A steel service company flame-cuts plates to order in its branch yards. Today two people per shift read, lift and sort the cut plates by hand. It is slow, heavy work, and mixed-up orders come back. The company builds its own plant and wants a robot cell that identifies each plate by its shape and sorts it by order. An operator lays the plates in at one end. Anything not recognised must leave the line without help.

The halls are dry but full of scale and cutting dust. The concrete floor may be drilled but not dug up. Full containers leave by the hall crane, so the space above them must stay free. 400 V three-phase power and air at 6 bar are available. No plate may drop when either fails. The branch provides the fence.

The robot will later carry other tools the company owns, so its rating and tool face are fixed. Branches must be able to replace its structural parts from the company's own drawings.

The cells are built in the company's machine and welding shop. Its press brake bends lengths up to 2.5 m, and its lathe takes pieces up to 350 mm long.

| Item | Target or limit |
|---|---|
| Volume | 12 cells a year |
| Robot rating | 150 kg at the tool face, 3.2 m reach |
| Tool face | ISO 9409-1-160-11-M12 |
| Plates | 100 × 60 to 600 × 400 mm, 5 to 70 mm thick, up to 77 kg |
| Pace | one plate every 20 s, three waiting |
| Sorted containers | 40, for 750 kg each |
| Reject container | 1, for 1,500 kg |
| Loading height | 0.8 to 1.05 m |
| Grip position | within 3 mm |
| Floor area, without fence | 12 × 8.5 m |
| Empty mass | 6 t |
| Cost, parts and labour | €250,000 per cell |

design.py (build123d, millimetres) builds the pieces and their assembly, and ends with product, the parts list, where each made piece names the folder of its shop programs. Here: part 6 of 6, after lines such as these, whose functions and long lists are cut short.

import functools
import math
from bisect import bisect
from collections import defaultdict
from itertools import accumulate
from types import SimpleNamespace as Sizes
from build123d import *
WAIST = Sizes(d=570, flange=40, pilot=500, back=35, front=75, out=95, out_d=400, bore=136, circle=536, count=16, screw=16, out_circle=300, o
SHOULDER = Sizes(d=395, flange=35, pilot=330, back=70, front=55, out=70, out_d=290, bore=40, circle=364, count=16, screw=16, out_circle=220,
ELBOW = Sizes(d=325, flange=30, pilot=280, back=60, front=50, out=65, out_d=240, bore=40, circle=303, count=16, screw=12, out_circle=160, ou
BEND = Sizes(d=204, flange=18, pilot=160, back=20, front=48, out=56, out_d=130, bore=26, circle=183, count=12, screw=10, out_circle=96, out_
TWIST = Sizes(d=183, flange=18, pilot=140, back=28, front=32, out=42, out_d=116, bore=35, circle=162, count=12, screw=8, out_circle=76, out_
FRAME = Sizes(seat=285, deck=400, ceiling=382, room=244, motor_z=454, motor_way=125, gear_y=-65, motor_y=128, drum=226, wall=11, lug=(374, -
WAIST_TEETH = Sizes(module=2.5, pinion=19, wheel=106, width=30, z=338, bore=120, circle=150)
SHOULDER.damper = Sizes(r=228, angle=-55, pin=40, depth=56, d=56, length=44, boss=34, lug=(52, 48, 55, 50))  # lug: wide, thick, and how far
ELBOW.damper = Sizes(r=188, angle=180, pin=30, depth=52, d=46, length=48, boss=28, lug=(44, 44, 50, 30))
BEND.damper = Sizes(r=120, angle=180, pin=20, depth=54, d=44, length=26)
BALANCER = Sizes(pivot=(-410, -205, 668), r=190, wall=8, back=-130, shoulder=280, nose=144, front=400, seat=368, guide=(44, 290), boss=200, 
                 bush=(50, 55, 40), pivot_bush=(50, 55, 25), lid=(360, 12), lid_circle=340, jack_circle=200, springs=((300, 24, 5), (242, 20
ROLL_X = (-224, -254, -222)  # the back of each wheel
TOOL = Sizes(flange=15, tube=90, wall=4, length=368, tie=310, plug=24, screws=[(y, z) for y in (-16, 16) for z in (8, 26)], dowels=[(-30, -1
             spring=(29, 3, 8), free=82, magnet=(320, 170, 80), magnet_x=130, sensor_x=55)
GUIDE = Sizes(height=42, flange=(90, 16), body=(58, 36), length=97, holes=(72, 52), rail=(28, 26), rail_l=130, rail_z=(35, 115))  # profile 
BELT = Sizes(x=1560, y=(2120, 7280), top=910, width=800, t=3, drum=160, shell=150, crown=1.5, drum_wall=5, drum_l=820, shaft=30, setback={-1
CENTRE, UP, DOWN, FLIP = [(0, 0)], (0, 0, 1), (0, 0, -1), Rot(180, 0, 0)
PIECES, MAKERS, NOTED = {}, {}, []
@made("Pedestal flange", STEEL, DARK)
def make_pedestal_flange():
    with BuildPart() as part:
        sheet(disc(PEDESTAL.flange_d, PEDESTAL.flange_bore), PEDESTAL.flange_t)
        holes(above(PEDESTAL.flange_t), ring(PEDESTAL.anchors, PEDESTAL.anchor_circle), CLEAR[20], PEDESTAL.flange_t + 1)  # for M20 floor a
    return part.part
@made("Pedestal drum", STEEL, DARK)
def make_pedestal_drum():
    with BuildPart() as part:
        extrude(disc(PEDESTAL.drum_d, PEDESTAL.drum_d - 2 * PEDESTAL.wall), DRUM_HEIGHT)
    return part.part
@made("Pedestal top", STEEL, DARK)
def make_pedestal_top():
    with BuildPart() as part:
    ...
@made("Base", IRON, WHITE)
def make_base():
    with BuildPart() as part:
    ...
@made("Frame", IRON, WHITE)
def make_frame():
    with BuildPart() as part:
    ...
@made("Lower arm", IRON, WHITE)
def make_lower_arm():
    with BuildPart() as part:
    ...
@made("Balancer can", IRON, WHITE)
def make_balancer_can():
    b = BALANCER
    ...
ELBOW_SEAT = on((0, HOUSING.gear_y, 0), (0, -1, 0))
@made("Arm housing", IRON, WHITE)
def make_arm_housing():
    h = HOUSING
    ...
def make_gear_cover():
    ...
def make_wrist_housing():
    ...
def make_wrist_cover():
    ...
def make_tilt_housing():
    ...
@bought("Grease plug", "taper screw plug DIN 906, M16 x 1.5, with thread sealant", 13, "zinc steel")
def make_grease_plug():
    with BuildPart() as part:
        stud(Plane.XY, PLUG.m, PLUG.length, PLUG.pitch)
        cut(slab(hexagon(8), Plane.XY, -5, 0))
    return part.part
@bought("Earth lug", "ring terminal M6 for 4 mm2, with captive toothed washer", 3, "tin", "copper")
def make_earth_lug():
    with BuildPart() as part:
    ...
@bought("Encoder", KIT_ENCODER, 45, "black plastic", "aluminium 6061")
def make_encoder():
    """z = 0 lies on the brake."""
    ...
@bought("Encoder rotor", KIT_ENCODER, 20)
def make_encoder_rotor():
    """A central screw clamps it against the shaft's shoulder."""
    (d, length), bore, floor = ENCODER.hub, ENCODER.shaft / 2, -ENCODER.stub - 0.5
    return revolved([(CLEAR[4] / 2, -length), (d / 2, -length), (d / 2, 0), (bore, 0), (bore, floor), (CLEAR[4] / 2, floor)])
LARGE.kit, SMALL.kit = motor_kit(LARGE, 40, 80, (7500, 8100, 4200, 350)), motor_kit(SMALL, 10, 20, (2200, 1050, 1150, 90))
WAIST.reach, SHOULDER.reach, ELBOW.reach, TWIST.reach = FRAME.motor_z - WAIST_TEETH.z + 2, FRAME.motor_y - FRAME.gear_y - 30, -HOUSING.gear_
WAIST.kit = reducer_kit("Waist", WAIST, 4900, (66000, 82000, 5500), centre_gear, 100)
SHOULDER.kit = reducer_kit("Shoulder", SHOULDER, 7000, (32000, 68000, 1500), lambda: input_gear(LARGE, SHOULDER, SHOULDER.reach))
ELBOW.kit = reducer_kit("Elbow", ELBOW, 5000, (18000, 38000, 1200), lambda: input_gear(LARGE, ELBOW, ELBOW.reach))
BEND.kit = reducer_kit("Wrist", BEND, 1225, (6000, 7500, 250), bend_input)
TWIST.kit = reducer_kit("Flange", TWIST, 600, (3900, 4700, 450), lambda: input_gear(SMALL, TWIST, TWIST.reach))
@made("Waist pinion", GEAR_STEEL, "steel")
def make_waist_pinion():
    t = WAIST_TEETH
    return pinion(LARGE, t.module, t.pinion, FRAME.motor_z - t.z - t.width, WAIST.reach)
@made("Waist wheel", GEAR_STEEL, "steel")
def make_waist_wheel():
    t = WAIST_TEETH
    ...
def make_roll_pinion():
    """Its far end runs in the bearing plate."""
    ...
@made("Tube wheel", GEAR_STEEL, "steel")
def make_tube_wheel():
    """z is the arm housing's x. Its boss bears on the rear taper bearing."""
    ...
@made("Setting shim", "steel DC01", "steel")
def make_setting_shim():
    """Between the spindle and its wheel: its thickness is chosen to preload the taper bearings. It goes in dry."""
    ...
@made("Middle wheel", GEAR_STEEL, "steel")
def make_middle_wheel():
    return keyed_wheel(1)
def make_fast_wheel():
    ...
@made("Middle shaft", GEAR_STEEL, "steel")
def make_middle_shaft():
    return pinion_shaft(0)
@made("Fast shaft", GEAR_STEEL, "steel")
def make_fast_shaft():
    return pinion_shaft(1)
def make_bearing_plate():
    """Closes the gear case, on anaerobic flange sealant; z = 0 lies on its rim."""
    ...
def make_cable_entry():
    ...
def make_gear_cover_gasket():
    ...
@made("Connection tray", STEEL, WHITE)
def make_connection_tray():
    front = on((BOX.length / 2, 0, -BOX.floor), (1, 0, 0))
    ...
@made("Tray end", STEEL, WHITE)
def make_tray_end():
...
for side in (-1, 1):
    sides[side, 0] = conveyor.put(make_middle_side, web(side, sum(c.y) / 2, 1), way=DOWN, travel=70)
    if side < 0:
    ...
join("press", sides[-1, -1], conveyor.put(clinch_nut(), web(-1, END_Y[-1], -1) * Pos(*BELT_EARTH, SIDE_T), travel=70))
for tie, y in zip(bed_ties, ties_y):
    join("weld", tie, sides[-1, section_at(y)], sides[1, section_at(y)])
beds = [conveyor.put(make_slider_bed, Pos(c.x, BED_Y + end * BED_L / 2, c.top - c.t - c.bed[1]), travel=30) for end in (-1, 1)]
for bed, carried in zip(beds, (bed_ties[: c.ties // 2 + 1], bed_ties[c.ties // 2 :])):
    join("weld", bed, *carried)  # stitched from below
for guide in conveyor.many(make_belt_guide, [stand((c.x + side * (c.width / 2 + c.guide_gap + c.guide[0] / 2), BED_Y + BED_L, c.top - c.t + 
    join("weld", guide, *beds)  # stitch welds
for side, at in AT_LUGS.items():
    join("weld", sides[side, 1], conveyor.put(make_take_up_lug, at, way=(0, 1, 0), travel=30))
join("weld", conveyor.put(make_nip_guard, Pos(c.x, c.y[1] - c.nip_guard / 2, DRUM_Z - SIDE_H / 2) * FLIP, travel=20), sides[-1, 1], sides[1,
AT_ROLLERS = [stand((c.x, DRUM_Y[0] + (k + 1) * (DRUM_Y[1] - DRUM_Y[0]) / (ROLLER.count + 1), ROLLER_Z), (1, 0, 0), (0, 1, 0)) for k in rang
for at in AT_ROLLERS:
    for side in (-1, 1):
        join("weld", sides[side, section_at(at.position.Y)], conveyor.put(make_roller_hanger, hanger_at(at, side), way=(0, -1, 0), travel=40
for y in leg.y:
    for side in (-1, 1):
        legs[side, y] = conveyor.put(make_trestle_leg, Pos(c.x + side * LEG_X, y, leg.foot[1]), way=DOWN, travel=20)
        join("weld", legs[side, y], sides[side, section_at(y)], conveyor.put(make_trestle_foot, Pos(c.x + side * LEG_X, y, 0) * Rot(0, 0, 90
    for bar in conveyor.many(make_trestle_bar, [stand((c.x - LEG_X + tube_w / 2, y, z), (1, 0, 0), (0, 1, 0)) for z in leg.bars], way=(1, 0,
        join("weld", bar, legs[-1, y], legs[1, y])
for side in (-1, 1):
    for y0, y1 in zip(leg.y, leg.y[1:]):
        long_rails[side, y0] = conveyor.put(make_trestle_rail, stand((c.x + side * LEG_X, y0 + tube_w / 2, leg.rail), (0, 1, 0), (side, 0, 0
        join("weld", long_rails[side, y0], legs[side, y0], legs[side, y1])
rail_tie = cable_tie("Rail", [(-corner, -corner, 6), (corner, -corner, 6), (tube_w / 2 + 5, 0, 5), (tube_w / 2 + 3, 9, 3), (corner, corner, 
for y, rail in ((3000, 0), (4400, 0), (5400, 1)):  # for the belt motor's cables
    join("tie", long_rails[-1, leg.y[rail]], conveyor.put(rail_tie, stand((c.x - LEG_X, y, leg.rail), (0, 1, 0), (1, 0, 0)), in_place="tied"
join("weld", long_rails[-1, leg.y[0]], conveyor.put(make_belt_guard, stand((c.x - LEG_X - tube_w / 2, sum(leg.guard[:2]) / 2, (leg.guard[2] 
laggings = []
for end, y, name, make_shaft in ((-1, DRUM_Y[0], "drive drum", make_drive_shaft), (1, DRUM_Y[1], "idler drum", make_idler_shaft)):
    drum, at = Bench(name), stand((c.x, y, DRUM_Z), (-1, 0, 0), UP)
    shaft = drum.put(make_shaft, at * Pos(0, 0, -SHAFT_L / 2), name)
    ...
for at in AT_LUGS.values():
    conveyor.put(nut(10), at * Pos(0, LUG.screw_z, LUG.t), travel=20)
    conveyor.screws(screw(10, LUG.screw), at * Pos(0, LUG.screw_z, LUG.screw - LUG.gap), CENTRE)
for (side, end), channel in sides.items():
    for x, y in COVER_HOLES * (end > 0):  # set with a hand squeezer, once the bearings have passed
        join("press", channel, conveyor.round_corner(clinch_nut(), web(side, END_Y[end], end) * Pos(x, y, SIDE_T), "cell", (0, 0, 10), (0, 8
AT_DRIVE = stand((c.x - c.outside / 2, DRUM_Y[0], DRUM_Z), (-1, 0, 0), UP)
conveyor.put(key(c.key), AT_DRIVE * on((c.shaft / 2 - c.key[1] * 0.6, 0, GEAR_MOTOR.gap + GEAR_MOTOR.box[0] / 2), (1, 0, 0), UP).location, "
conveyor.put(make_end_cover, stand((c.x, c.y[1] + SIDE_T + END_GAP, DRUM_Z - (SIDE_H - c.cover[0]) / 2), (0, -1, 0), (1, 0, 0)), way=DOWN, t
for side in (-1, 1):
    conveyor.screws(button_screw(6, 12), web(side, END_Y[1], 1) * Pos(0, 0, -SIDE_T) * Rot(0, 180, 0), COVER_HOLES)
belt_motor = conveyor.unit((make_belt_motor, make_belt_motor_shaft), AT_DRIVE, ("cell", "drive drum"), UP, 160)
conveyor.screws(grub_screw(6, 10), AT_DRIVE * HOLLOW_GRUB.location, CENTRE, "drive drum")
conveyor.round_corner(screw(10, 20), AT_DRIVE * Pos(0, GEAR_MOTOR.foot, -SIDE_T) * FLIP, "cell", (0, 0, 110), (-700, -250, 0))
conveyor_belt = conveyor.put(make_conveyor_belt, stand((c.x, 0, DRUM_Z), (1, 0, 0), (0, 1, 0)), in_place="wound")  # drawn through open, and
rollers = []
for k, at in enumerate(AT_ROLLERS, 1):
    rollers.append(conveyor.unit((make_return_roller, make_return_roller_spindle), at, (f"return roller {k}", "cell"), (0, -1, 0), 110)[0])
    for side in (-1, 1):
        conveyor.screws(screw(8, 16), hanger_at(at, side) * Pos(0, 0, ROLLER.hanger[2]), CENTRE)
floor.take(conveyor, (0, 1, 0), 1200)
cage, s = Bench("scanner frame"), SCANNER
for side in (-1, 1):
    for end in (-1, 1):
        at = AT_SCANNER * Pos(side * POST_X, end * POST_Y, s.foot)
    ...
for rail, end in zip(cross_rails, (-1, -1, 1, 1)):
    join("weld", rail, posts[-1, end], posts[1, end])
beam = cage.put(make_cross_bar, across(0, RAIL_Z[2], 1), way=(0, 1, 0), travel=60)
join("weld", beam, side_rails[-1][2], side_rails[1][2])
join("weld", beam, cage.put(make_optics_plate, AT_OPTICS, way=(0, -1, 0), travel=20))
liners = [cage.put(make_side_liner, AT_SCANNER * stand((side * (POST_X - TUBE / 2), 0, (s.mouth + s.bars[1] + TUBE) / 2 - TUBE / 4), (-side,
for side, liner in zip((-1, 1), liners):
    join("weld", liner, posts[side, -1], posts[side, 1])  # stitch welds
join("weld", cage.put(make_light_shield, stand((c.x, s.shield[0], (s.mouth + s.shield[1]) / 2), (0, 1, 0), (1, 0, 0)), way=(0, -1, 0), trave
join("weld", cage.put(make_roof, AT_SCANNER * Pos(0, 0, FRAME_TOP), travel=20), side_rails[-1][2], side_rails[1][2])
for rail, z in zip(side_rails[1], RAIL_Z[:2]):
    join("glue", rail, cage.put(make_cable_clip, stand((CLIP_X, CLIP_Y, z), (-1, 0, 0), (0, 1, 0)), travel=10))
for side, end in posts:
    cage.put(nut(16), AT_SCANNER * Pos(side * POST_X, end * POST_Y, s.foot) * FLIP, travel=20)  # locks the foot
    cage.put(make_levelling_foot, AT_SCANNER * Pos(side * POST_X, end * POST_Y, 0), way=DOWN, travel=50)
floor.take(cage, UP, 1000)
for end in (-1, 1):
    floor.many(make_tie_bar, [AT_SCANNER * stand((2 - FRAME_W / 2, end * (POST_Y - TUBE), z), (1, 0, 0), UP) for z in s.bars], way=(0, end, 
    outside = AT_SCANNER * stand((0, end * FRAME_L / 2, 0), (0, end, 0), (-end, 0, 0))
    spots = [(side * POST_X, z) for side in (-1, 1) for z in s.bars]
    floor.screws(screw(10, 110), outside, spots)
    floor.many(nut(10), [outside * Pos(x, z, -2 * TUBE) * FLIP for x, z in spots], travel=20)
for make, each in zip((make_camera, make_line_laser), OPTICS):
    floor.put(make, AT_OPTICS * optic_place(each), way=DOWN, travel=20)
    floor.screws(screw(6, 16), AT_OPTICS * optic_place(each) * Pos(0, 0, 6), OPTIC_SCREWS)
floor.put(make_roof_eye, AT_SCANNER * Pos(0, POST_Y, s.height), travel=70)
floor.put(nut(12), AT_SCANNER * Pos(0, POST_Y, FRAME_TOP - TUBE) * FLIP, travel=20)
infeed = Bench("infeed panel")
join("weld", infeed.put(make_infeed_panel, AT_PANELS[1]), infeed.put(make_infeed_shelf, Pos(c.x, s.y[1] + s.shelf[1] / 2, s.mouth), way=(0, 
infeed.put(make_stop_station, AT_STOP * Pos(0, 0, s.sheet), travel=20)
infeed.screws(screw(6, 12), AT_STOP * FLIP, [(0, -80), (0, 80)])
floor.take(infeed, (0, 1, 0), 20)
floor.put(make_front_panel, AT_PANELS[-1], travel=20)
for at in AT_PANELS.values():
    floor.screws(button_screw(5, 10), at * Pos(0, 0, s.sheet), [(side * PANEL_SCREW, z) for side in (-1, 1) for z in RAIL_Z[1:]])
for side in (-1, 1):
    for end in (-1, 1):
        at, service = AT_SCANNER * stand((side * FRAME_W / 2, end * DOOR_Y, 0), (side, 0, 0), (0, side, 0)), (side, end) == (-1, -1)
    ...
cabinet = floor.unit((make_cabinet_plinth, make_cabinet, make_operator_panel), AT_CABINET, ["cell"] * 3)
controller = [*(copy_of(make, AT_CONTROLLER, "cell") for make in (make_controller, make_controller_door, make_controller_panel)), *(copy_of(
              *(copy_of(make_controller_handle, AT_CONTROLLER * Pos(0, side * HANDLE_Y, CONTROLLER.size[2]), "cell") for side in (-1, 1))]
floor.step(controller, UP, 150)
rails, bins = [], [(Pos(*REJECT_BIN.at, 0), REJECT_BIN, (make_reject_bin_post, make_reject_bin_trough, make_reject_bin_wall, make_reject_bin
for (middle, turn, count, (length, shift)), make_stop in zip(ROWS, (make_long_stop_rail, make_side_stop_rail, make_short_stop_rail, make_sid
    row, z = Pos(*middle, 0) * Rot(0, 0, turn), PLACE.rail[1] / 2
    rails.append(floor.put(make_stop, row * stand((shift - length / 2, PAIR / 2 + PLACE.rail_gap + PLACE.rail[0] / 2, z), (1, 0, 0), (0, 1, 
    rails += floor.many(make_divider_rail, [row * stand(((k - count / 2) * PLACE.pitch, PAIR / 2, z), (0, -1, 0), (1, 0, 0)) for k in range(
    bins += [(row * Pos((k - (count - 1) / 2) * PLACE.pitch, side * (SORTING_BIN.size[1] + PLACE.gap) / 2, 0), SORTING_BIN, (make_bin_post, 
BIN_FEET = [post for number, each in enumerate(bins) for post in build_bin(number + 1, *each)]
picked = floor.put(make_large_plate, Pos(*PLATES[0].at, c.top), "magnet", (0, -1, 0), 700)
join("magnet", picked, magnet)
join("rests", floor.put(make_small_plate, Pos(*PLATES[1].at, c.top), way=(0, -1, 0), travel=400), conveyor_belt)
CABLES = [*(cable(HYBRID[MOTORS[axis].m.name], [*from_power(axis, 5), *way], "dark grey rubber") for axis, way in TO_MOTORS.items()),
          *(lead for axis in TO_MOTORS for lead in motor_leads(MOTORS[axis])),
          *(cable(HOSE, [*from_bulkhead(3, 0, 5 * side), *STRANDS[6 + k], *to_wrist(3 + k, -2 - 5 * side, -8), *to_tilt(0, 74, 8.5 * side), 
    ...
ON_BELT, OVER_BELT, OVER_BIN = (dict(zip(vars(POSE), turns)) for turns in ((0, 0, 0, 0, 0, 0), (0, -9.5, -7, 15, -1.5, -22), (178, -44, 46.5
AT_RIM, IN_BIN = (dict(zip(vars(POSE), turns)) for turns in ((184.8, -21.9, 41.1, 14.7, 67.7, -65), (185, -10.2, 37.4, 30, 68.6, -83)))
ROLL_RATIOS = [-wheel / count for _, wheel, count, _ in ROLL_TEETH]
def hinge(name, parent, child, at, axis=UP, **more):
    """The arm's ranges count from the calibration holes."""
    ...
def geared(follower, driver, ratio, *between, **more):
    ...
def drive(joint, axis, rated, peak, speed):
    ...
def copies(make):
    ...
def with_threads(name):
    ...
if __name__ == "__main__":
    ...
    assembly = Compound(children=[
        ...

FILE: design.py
        *copies(make_fast_wheel),  # Fast wheel
        *copies(MAKERS["Small motor shaft"]),  # Small motor shaft
        *copies(MAKERS["Small motor rotor"]),  # Small motor rotor
        *copies(MAKERS["Small motor housing"]),  # Small motor housing
        *copies(MAKERS["Ball bearing 20x47 outer ring"]),  # Ball bearing 20x47 outer ring
        *copies(MAKERS["Ball bearing 20x47 inner ring"]),  # Ball bearing 20x47 inner ring
        *copies(MAKERS["Small motor stator"]),  # Small motor stator
        *copies(MAKERS["Ball bearing 15x35 outer ring"]),  # Ball bearing 15x35 outer ring
        *copies(MAKERS["Ball bearing 15x35 inner ring"]),  # Ball bearing 15x35 inner ring
        *copies(MAKERS["Wave washer 35"]),  # Wave washer 35
        *copies(MAKERS["Small motor shield"]),  # Small motor shield
        *copies(MAKERS["Small motor brake"]),  # Small motor brake
        *copies(MAKERS["Small motor brake disc"]),  # Small motor brake disc
        *copies(MAKERS["Screw M5x45"]),  # Screw M5x45
        *copies(MAKERS["Small motor cap"]),  # Small motor cap
        *copies(MAKERS["Screw M5x95"]),  # Screw M5x95
        *copies(MAKERS["Small motor socket"]),  # Small motor socket
        *copies(MAKERS["Shaft seal 20x35x7"]),  # Shaft seal 20x35x7
        *copies(MAKERS["O ring 116x2.5"]),  # O ring 116x2.5
        *copies(MAKERS["Key 6x6x32"]),  # Key 6x6x32
        *copies(make_roll_pinion),  # Roll pinion
        *copies(MAKERS["Screw M8x22"]),  # Screw M8x22
        *copies(MAKERS["Dowel 8x30"]),  # Dowel 8x30
        *copies(make_bearing_plate),  # Bearing plate
        *copies(MAKERS["Shaft seal 60x80x8"]),  # Shaft seal 60x80x8
        *copies(make_gear_cover_gasket),  # Gear cover gasket
        *copies(make_cable_entry),  # Cable entry
        *copies(make_gear_cover),  # Gear cover
        *copies(MAKERS["Screw M8x50"]),  # Screw M8x50
        *copies(MAKERS["Elbow gear case"]),  # Elbow gear case
        *copies(MAKERS["Elbow gear output"]),  # Elbow gear output
        *copies(MAKERS["Elbow gear case seal"]),  # Elbow gear case seal
        *copies(MAKERS["Screw M12x50"]),  # Screw M12x50
        *copies(MAKERS["Elbow gear input"]),  # Elbow gear input
        *copies(MAKERS["Screw M8x80"]),  # Screw M8x80
        *copies(make_extender_tube),  # Extender tube
        *copies(make_extender_flange),  # Extender flange
        *copies(MAKERS["Harness grip 140"]),  # Harness grip 140
        *copies(MAKERS["Screw M12x40"]),  # Screw M12x40
        *copies(make_tilt_housing),  # Tilt housing
        *copies(MAKERS["Flange gear case"]),  # Flange gear case
        *copies(MAKERS["Flange gear output"]),  # Flange gear output
        *copies(MAKERS["Flange gear case seal"]),  # Flange gear case seal
        *copies(MAKERS["Screw M8x35"]),  # Screw M8x35
        *copies(MAKERS["Wrist cable tie"]),  # Wrist cable tie
        *copies(MAKERS["Flange gear input"]),  # Flange gear input
        *copies(make_turning_disc),  # Turning disc
        *copies(MAKERS["Screw M10x30"]),  # Screw M10x30
        *copies(make_wrist_housing),  # Wrist housing
        *copies(MAKERS["Damper pin 20"]),  # Damper pin 20
        *copies(MAKERS["Damper sleeve 44"]),  # Damper sleeve 44
        *copies(MAKERS["Wrist gear case"]),  # Wrist gear case
        *copies(MAKERS["Wrist gear output"]),  # Wrist gear output
        *copies(MAKERS["Wrist gear input"]),  # Wrist gear input
        *copies(MAKERS["Screw M12x80"]),  # Screw M12x80
        *copies(MAKERS["Ball bearing 80x125 outer ring"]),  # Ball bearing 80x125 outer ring
        *copies(MAKERS["Ball bearing 80x125 inner ring"]),  # Ball bearing 80x125 inner ring
        *copies(make_hollow_pin),  # Hollow pin
        *copies(MAKERS["Screw M8x60"]),  # Screw M8x60
        *copies(make_motor_plate),  # Motor plate
        *copies(make_small_pulley),  # Small pulley
        *copies(MAKERS["Grub screw M6x10"]),  # Grub screw M6x10
        *copies(make_large_pulley),  # Large pulley
        *copies(MAKERS["Grub screw M6x12"]),  # Grub screw M6x12
        *copies(make_wrist_belt),  # Wrist belt
        *copies(make_jack_block),  # Jack block
        *copies(MAKERS["Nut M6"]),  # Nut M6
        *copies(MAKERS["Screw M6x35"]),  # Screw M6x35
        *copies(MAKERS["Screw M6x25"]),  # Screw M6x25
        *copies(make_wrist_gasket),  # Wrist gasket
        *copies(make_wrist_cover),  # Wrist cover
        *copies(make_tool_flange),  # Tool flange
        *copies(make_tool_tube),  # Tool tube
        *copies(make_tool_plug),  # Tool plug
        *copies(MAKERS["Dowel 8x24"]),  # Dowel 8x24
        *copies(MAKERS["Dowel 12x30"]),  # Dowel 12x30
        *copies(MAKERS["Screw M12x30"]),  # Screw M12x30
        *copies(MAKERS["Tool cable tie"]),  # Tool cable tie
        *copies(make_tool_head),  # Tool head
        *copies(make_contact_sensor),  # Contact sensor
        *copies(make_slide_carriage),  # Slide carriage
        *copies(make_slide_rail),  # Slide rail
        *copies(make_slide_spring),  # Slide spring
        *copies(make_magnet),  # Magnet
        *copies(make_slide_rod),  # Slide rod
        *copies(make_slide_bracket),  # Slide bracket
        *copies(MAKERS["Screw M8x40"]),  # Screw M8x40
        *copies(MAKERS["Screw M10x35"]),  # Screw M10x35
        *copies(make_middle_side),  # Middle side
        *copies(make_drive_side),  # Drive side
        *copies(make_take_up_side),  # Take up side
        *copies(make_bed_tie),  # Bed tie
        *copies(make_end_side),  # End side
        *copies(make_slider_bed),  # Slider bed
        *copies(make_belt_guide),  # Belt guide
        *copies(make_take_up_lug),  # Take up lug
        *copies(make_nip_guard),  # Nip guard
        *copies(make_roller_hanger),  # Roller hanger
        *copies(make_trestle_leg),  # Trestle leg
        *copies(make_trestle_foot),  # Trestle foot
        *copies(make_trestle_bar),  # Trestle bar
        *copies(make_trestle_rail),  # Trestle rail
        *copies(MAKERS["Rail cable tie"]),  # Rail cable tie
        *copies(make_belt_guard),  # Belt guard
        *copies(make_drive_shaft),  # Drive shaft
        *copies(make_drum_shell),  # Drum shell
        *copies(make_drum_disc),  # Drum disc
        *copies(make_drum_lagging),  # Drum lagging
        *copies(make_drum_bearing_housing),  # Drum bearing housing
        *copies(make_drum_bearing_ring),  # Drum bearing ring
        *copies(MAKERS["Grub screw M6x6"]),  # Grub screw M6x6
        *copies(MAKERS["Bolt M12x30"]),  # Bolt M12x30
        *copies(MAKERS["Nut M12"]),  # Nut M12
        *copies(make_idler_shaft),  # Idler shaft
        *copies(make_take_up_block),  # Take up block
        *copies(MAKERS["Bolt M12x45"]),  # Bolt M12x45
        *copies(MAKERS["Nut M10"]),  # Nut M10
        *copies(MAKERS["Screw M10x90"]),  # Screw M10x90
        *copies(MAKERS["Screw M6x10"]),  # Screw M6x10
        *copies(MAKERS["Key 8x7x70"]),  # Key 8x7x70
        *copies(make_end_cover),  # End cover
        *copies(make_belt_motor),  # Belt motor
        *copies(make_belt_motor_shaft),  # Belt motor shaft
        *copies(MAKERS["Screw M10x20"]),  # Screw M10x20
        *copies(make_conveyor_belt),  # Conveyor belt
        *copies(make_return_roller),  # Return roller
        *copies(make_return_roller_spindle),  # Return roller spindle
        *copies(make_scanner_post),  # Scanner post
        *copies(make_post_plate),  # Post plate
        *copies(make_side_rail),  # Side rail
        *copies(make_cross_rail),  # Cross rail
        *copies(make_cross_bar),  # Cross bar
        *copies(make_optics_plate),  # Optics plate
        *copies(make_side_liner),  # Side liner
        *copies(make_light_shield),  # Light shield
        *copies(make_roof),  # Roof
        *copies(make_cable_clip),  # Cable clip
        *copies(MAKERS["Nut M16"]),  # Nut M16
        *copies(make_levelling_foot),  # Levelling foot
        *copies(make_tie_bar),  # Tie bar
        *copies(MAKERS["Screw M10x110"]),  # Screw M10x110
        *copies(make_camera),  # Camera
        *copies(MAKERS["Screw M6x16"]),  # Screw M6x16
        *copies(make_line_laser),  # Line laser
        *copies(make_roof_eye),  # Roof eye
        *copies(make_infeed_panel),  # Infeed panel
        *copies(make_infeed_shelf),  # Infeed shelf
        *copies(make_stop_station),  # Stop station
        *copies(MAKERS["Screw M6x12"]),  # Screw M6x12
        *copies(make_front_panel),  # Front panel
        *copies(MAKERS["Button screw M5x10"]),  # Button screw M5x10
        *copies(make_service_panel),  # Service panel
        *copies(MAKERS["Panel lock"]),  # Panel lock
        *copies(MAKERS["Panel lock nut"]),  # Panel lock nut
        *copies(make_side_panel),  # Side panel
        *copies(make_cabinet_plinth),  # Cabinet plinth
        *copies(make_cabinet),  # Cabinet
        *copies(make_operator_panel),  # Operator panel
        *copies(make_controller),  # Controller
        *copies(make_controller_door),  # Controller door
        *copies(make_controller_panel),  # Controller panel
        *copies(make_controller_skid),  # Controller skid
        *copies(make_controller_handle),  # Controller handle
        *copies(make_long_stop_rail),  # Long stop rail
        *copies(make_divider_rail),  # Divider rail
        *copies(make_side_stop_rail),  # Side stop rail
        *copies(make_short_stop_rail),  # Short stop rail
        *copies(make_reject_bin_trough),  # Reject bin trough
        *copies(make_reject_bin_bearer),  # Reject bin bearer
        *copies(make_reject_bin_wall),  # Reject bin wall
        *copies(make_reject_bin_post),  # Reject bin post
        *copies(make_reject_bin_eye),  # Reject bin eye
        *copies(make_bin_trough),  # Bin trough
        *copies(make_bin_bearer),  # Bin bearer
        *copies(make_bin_wall),  # Bin wall
        *copies(make_bin_post),  # Bin post
        *copies(make_bin_eye),  # Bin eye
        *copies(make_large_plate),  # Large plate
        *copies(make_small_plate),  # Small plate
    ])

    product = {
        "name": "Plate scanning and sorting cell",
        "yearly": 12,
        "pieces": {name: with_threads(name) for name in PLACES},
        "bodies": dict(BODIES),
        "joins": JOINS,
        "joints": [
            hinge("waist", "cell", "frame", AT_FRAME * Pos(0, 0, FRAME.seat)),
            hinge("shoulder", "frame", "lower arm", AT_SHOULDER, DOWN),
            hinge("elbow", "lower arm", "arm housing", AT_UPPER * ELBOW_SEAT.location, DOWN),
            hinge("roll", "arm housing", "forearm", AT_FOREARM),
            hinge("bend", "forearm", "tilt", AT_BEND),
            hinge("twist", "tilt", "flange", AT_TWIST),
            hinge("centre gear", "frame", "centre gear", AT_FRAME * Pos(0, 0, FRAME.seat)),
            hinge("middle shaft", "arm housing", "middle shaft", AT_ROLL[1] * Pos(0, 0, ROLL_X[0])),
            hinge("fast shaft", "arm housing", "fast shaft", AT_ROLL[2] * Pos(0, 0, ROLL_X[0])),
            hinge("wrist input", "forearm", "wrist input", AT_BEND),
            *(hinge(f"rotor {axis}", motor.body, f"rotor {axis}", motor.at) for axis, motor in sorted(MOTORS.items())),
            hinge("balancer", "frame", "can", AT_CAN, (0, 1, 0)),
            {"name": "balancer rod", "type": "slide", "on": "can", "moves": "rod", "at": tuple(spot(AT_CAN, 0, 0, BALANCER.front)), "axis": tuple(heading(AT_CAN, *UP))},
            {"name": "magnet slide", "type": "slide", "on": "flange", "moves": "magnet", "at": tuple(spot(AT_CARRIAGE, 0, 0, GUIDE.height - GUIDE.rail[1] / 2)), "axis": UP, "range": [0, TOOL.stroke]},
            hinge("belt", "cell", "drive drum", AT_DRIVE, DOWN),
            hinge("idler drum", "cell", "idler drum", Pos(BELT.x, DRUM_Y[1], DRUM_Z), (1, 0, 0)),
            *(hinge(f"return roller {k}", "cell", f"return roller {k}", at) for k, at in enumerate(AT_ROLLERS, 1)),
        ],
        "loops": [{"between": ["rod", "lower arm"], "at": tuple(spot(AT_CAN, 0, 0, PULL.length)), "axis": tuple(heading(AT_CAN, 0, 1, 0))}],
        "stops": [{"joint": "magnet slide", "at": 0, "between": [slide_rods[0], head]}, {"joint": "magnet slide", "at": TOOL.stroke, "between": [magnet, head]}],
        "couples": [
            geared("centre gear", "waist", -WAIST.ratio, waist[2], waist[1], unit=True),
            geared("rotor 1", "centre gear", WAIST_TEETH.wheel / WAIST_TEETH.pinion, MOTORS[1].drive, waist_wheel),
            geared("rotor 2", "shoulder", -SHOULDER.ratio, MOTORS[2].drive, shoulder[1], unit=True),
            geared("rotor 3", "elbow", ELBOW.ratio, MOTORS[3].drive, elbow[1], unit=True),
            geared("middle shaft", "roll", ROLL_RATIOS[0], roll_pinions[0], roll_wheels[0]),
            geared("fast shaft", "middle shaft", ROLL_RATIOS[1], roll_pinions[1], roll_wheels[1]),
            geared("rotor 4", "fast shaft", -ROLL_RATIOS[2], roll_pinions[2], roll_wheels[2]),
            geared("wrist input", "bend", BEND.ratio, bend[2], bend[1], unit=True),
            {"follows": "rotor 5", "drive": "wrist input", "between": [MOTORS[5].drive, large_pulley], "belt": wrist_belt},
            geared("rotor 6", "twist", TWIST.ratio, MOTORS[6].drive, twist[1], unit=True),
            {"follows": "idler drum", "drive": "belt", "between": laggings[::-1], "belt": conveyor_belt},
            *({"follows": f"return roller {k}", "drive": "belt", "between": [roller, laggings[0]], "belt": conveyor_belt, "crossed": True} for k, roller in enumerate(rollers, 1)),
        ],
        "springs": [*({"copy": each, "from": ["rod", tuple(spot(AT_CAN, 0, 0, z))], "to": ["can", tuple(spot(AT_CAN, 0, 0, z + SPRING_LENGTH))]} for each, z in zip(springs, SPRING_Z)),
                    *({"copy": each, "from": ["magnet", tuple(spot(AT_MAGNET, *at, 0))], "to": ["flange", tuple(spot(AT_MAGNET, *at, TOOL.stroke + TOOL.pocket[1]))]} for each, at in zip(slide_springs, ROD_SPOTS))],
        "drives": [drive("waist", 1, 4900, 12000, 100), drive("shoulder", 2, 7000, 17500, 90), drive("elbow", 3, 5000, 12000, 90), drive("roll", 4, 1135, 2800, 170), drive("bend", 5, 1135, 2800, 120), drive("twist", 6, 570, 1400, 190),
                   {"joint": "belt", "by": belt_motor, "rated": 160, "peak": 240, "speed": 180, "brake": False}],
        "tools": [{"on": turning_disc, "at": tuple(AT_FACE.position), "payload_kg": 150}],  # the arm's rating; the gripper and the heaviest plate weigh 116 kg of it
        "carries": [{"on": beds, "newtons": 2400}, {"on": ["Reject bin trough-1"], "newtons": 15000}, {"on": ["Bin trough-1"], "newtons": 7500}],
        # Supply: 400 V three-phase, 25 A, through the cabinet's isolator and breakers, and on to the controller with the stop circuit beside it; air at 6 bar. The floor cables from the controller end at the base's sockets.
        # Motors 1 to 3: 400 V, wound for 100 V at 1000 rpm, 24 A rated and 60 A peak, on the controller's drives, by 70 A poles of the main power socket, 4 mm2 cores of their hybrid cables and 70 A plugs.
        # Motors 4 to 6: 6 A and 16 A, by 40 A poles of the wrist power socket, 1.5 mm2 cores and 30 A plugs.
        # Earth: a core of each hybrid cable to its motor, and a lead of its own to a screw on the connection tray, on its hood and on the conveyor; the scanner carries only 24 V.
        # Encoders: each is fed (12 V, 150 mA) and read by its own drive, with the motor's thermistor, over a shielded pair of the hybrid cable and of the power socket. Their gears count the turns without power.
        # Brakes: 24 V on a 10 A breaker, through two contactors of the controller's safety board and the signal socket to the brake board, and from there by a pair of the hybrid cable: 1.2 A on a 2 A fuse to each large one,
        # 0.6 A on a 1 A fuse to each small one. A 33 V clamp closes them in 50 ms, and a line back to the controller tells how many are open. A key switch on the controller feeds the keypad's rail instead.
        # Contact sensor: 24 V 20 mA, by the signal socket to a PLC input. Magnet: two 6 mm hoses from the cabinet's 5/2 valve, by the air coupling.
        # Belt motor: 400 V 2 A from the cabinet's inverter. Its encoder: 24 V 60 mA, by a shielded cable of its own to the PLC's counter, which triggers the camera and follows each plate to the pick place.
        # Camera and laser: 24 V 0.5 A from the cabinet's supply, with Ethernet and the trigger in the same cable.
        # Stop station: two channels to the cabinet's safety relay, stop category 1: the drives ramp down, the brakes close, and after 0.8 s the contactors of all drives and of the inverter drop.
        # The site's fence and gate go on the same two channels
        # Power cut: both 24 V supplies are buffered for 1 s, and the slowing arm feeds its drives, so the controller stops it in the same way
        "cables": CABLES,
        "order": GROUPS + floor.steps,
        "show": [
            {"move": {**OVER_BELT, "belt": 140}, "seconds": 0.8},
            {"move": {**OVER_BIN, "belt": 500}, "seconds": 2},
            {"move": {**AT_RIM, "belt": 590}, "seconds": 0.5},
            {"move": {**IN_BIN, "belt": 680}, "seconds": 0.5},
            {"move": {**AT_RIM, "belt": 750}, "seconds": 0.4},
            {"move": {**OVER_BIN, "belt": 840}, "seconds": 0.5},
            {"move": {**OVER_BELT, "belt": 1200}, "seconds": 2},
            {"move": {**ON_BELT, "belt": 1320}, "seconds": 0.7},
        ],
        "tolerances": {"together": [["Arm housing", "Bearing plate"]]},  # their dowel holes are reamed through both, with the plate screwed on and set by mandrels in the bearing seats
        "stands": False,
        # Pedestal, rails, trestles and cabinet are anchored. Housing, controller and bins only stand on the floor, and are listed with them
        "mounted": [pedestal[0], *rails, *(name for name in BODIES["cell"] if name.startswith(("Trestle foot", "Levelling foot", "Controller skid"))), cabinet[0], *BIN_FEET],
        "spec": {"grams": 5000000, "volts": 400},
    }
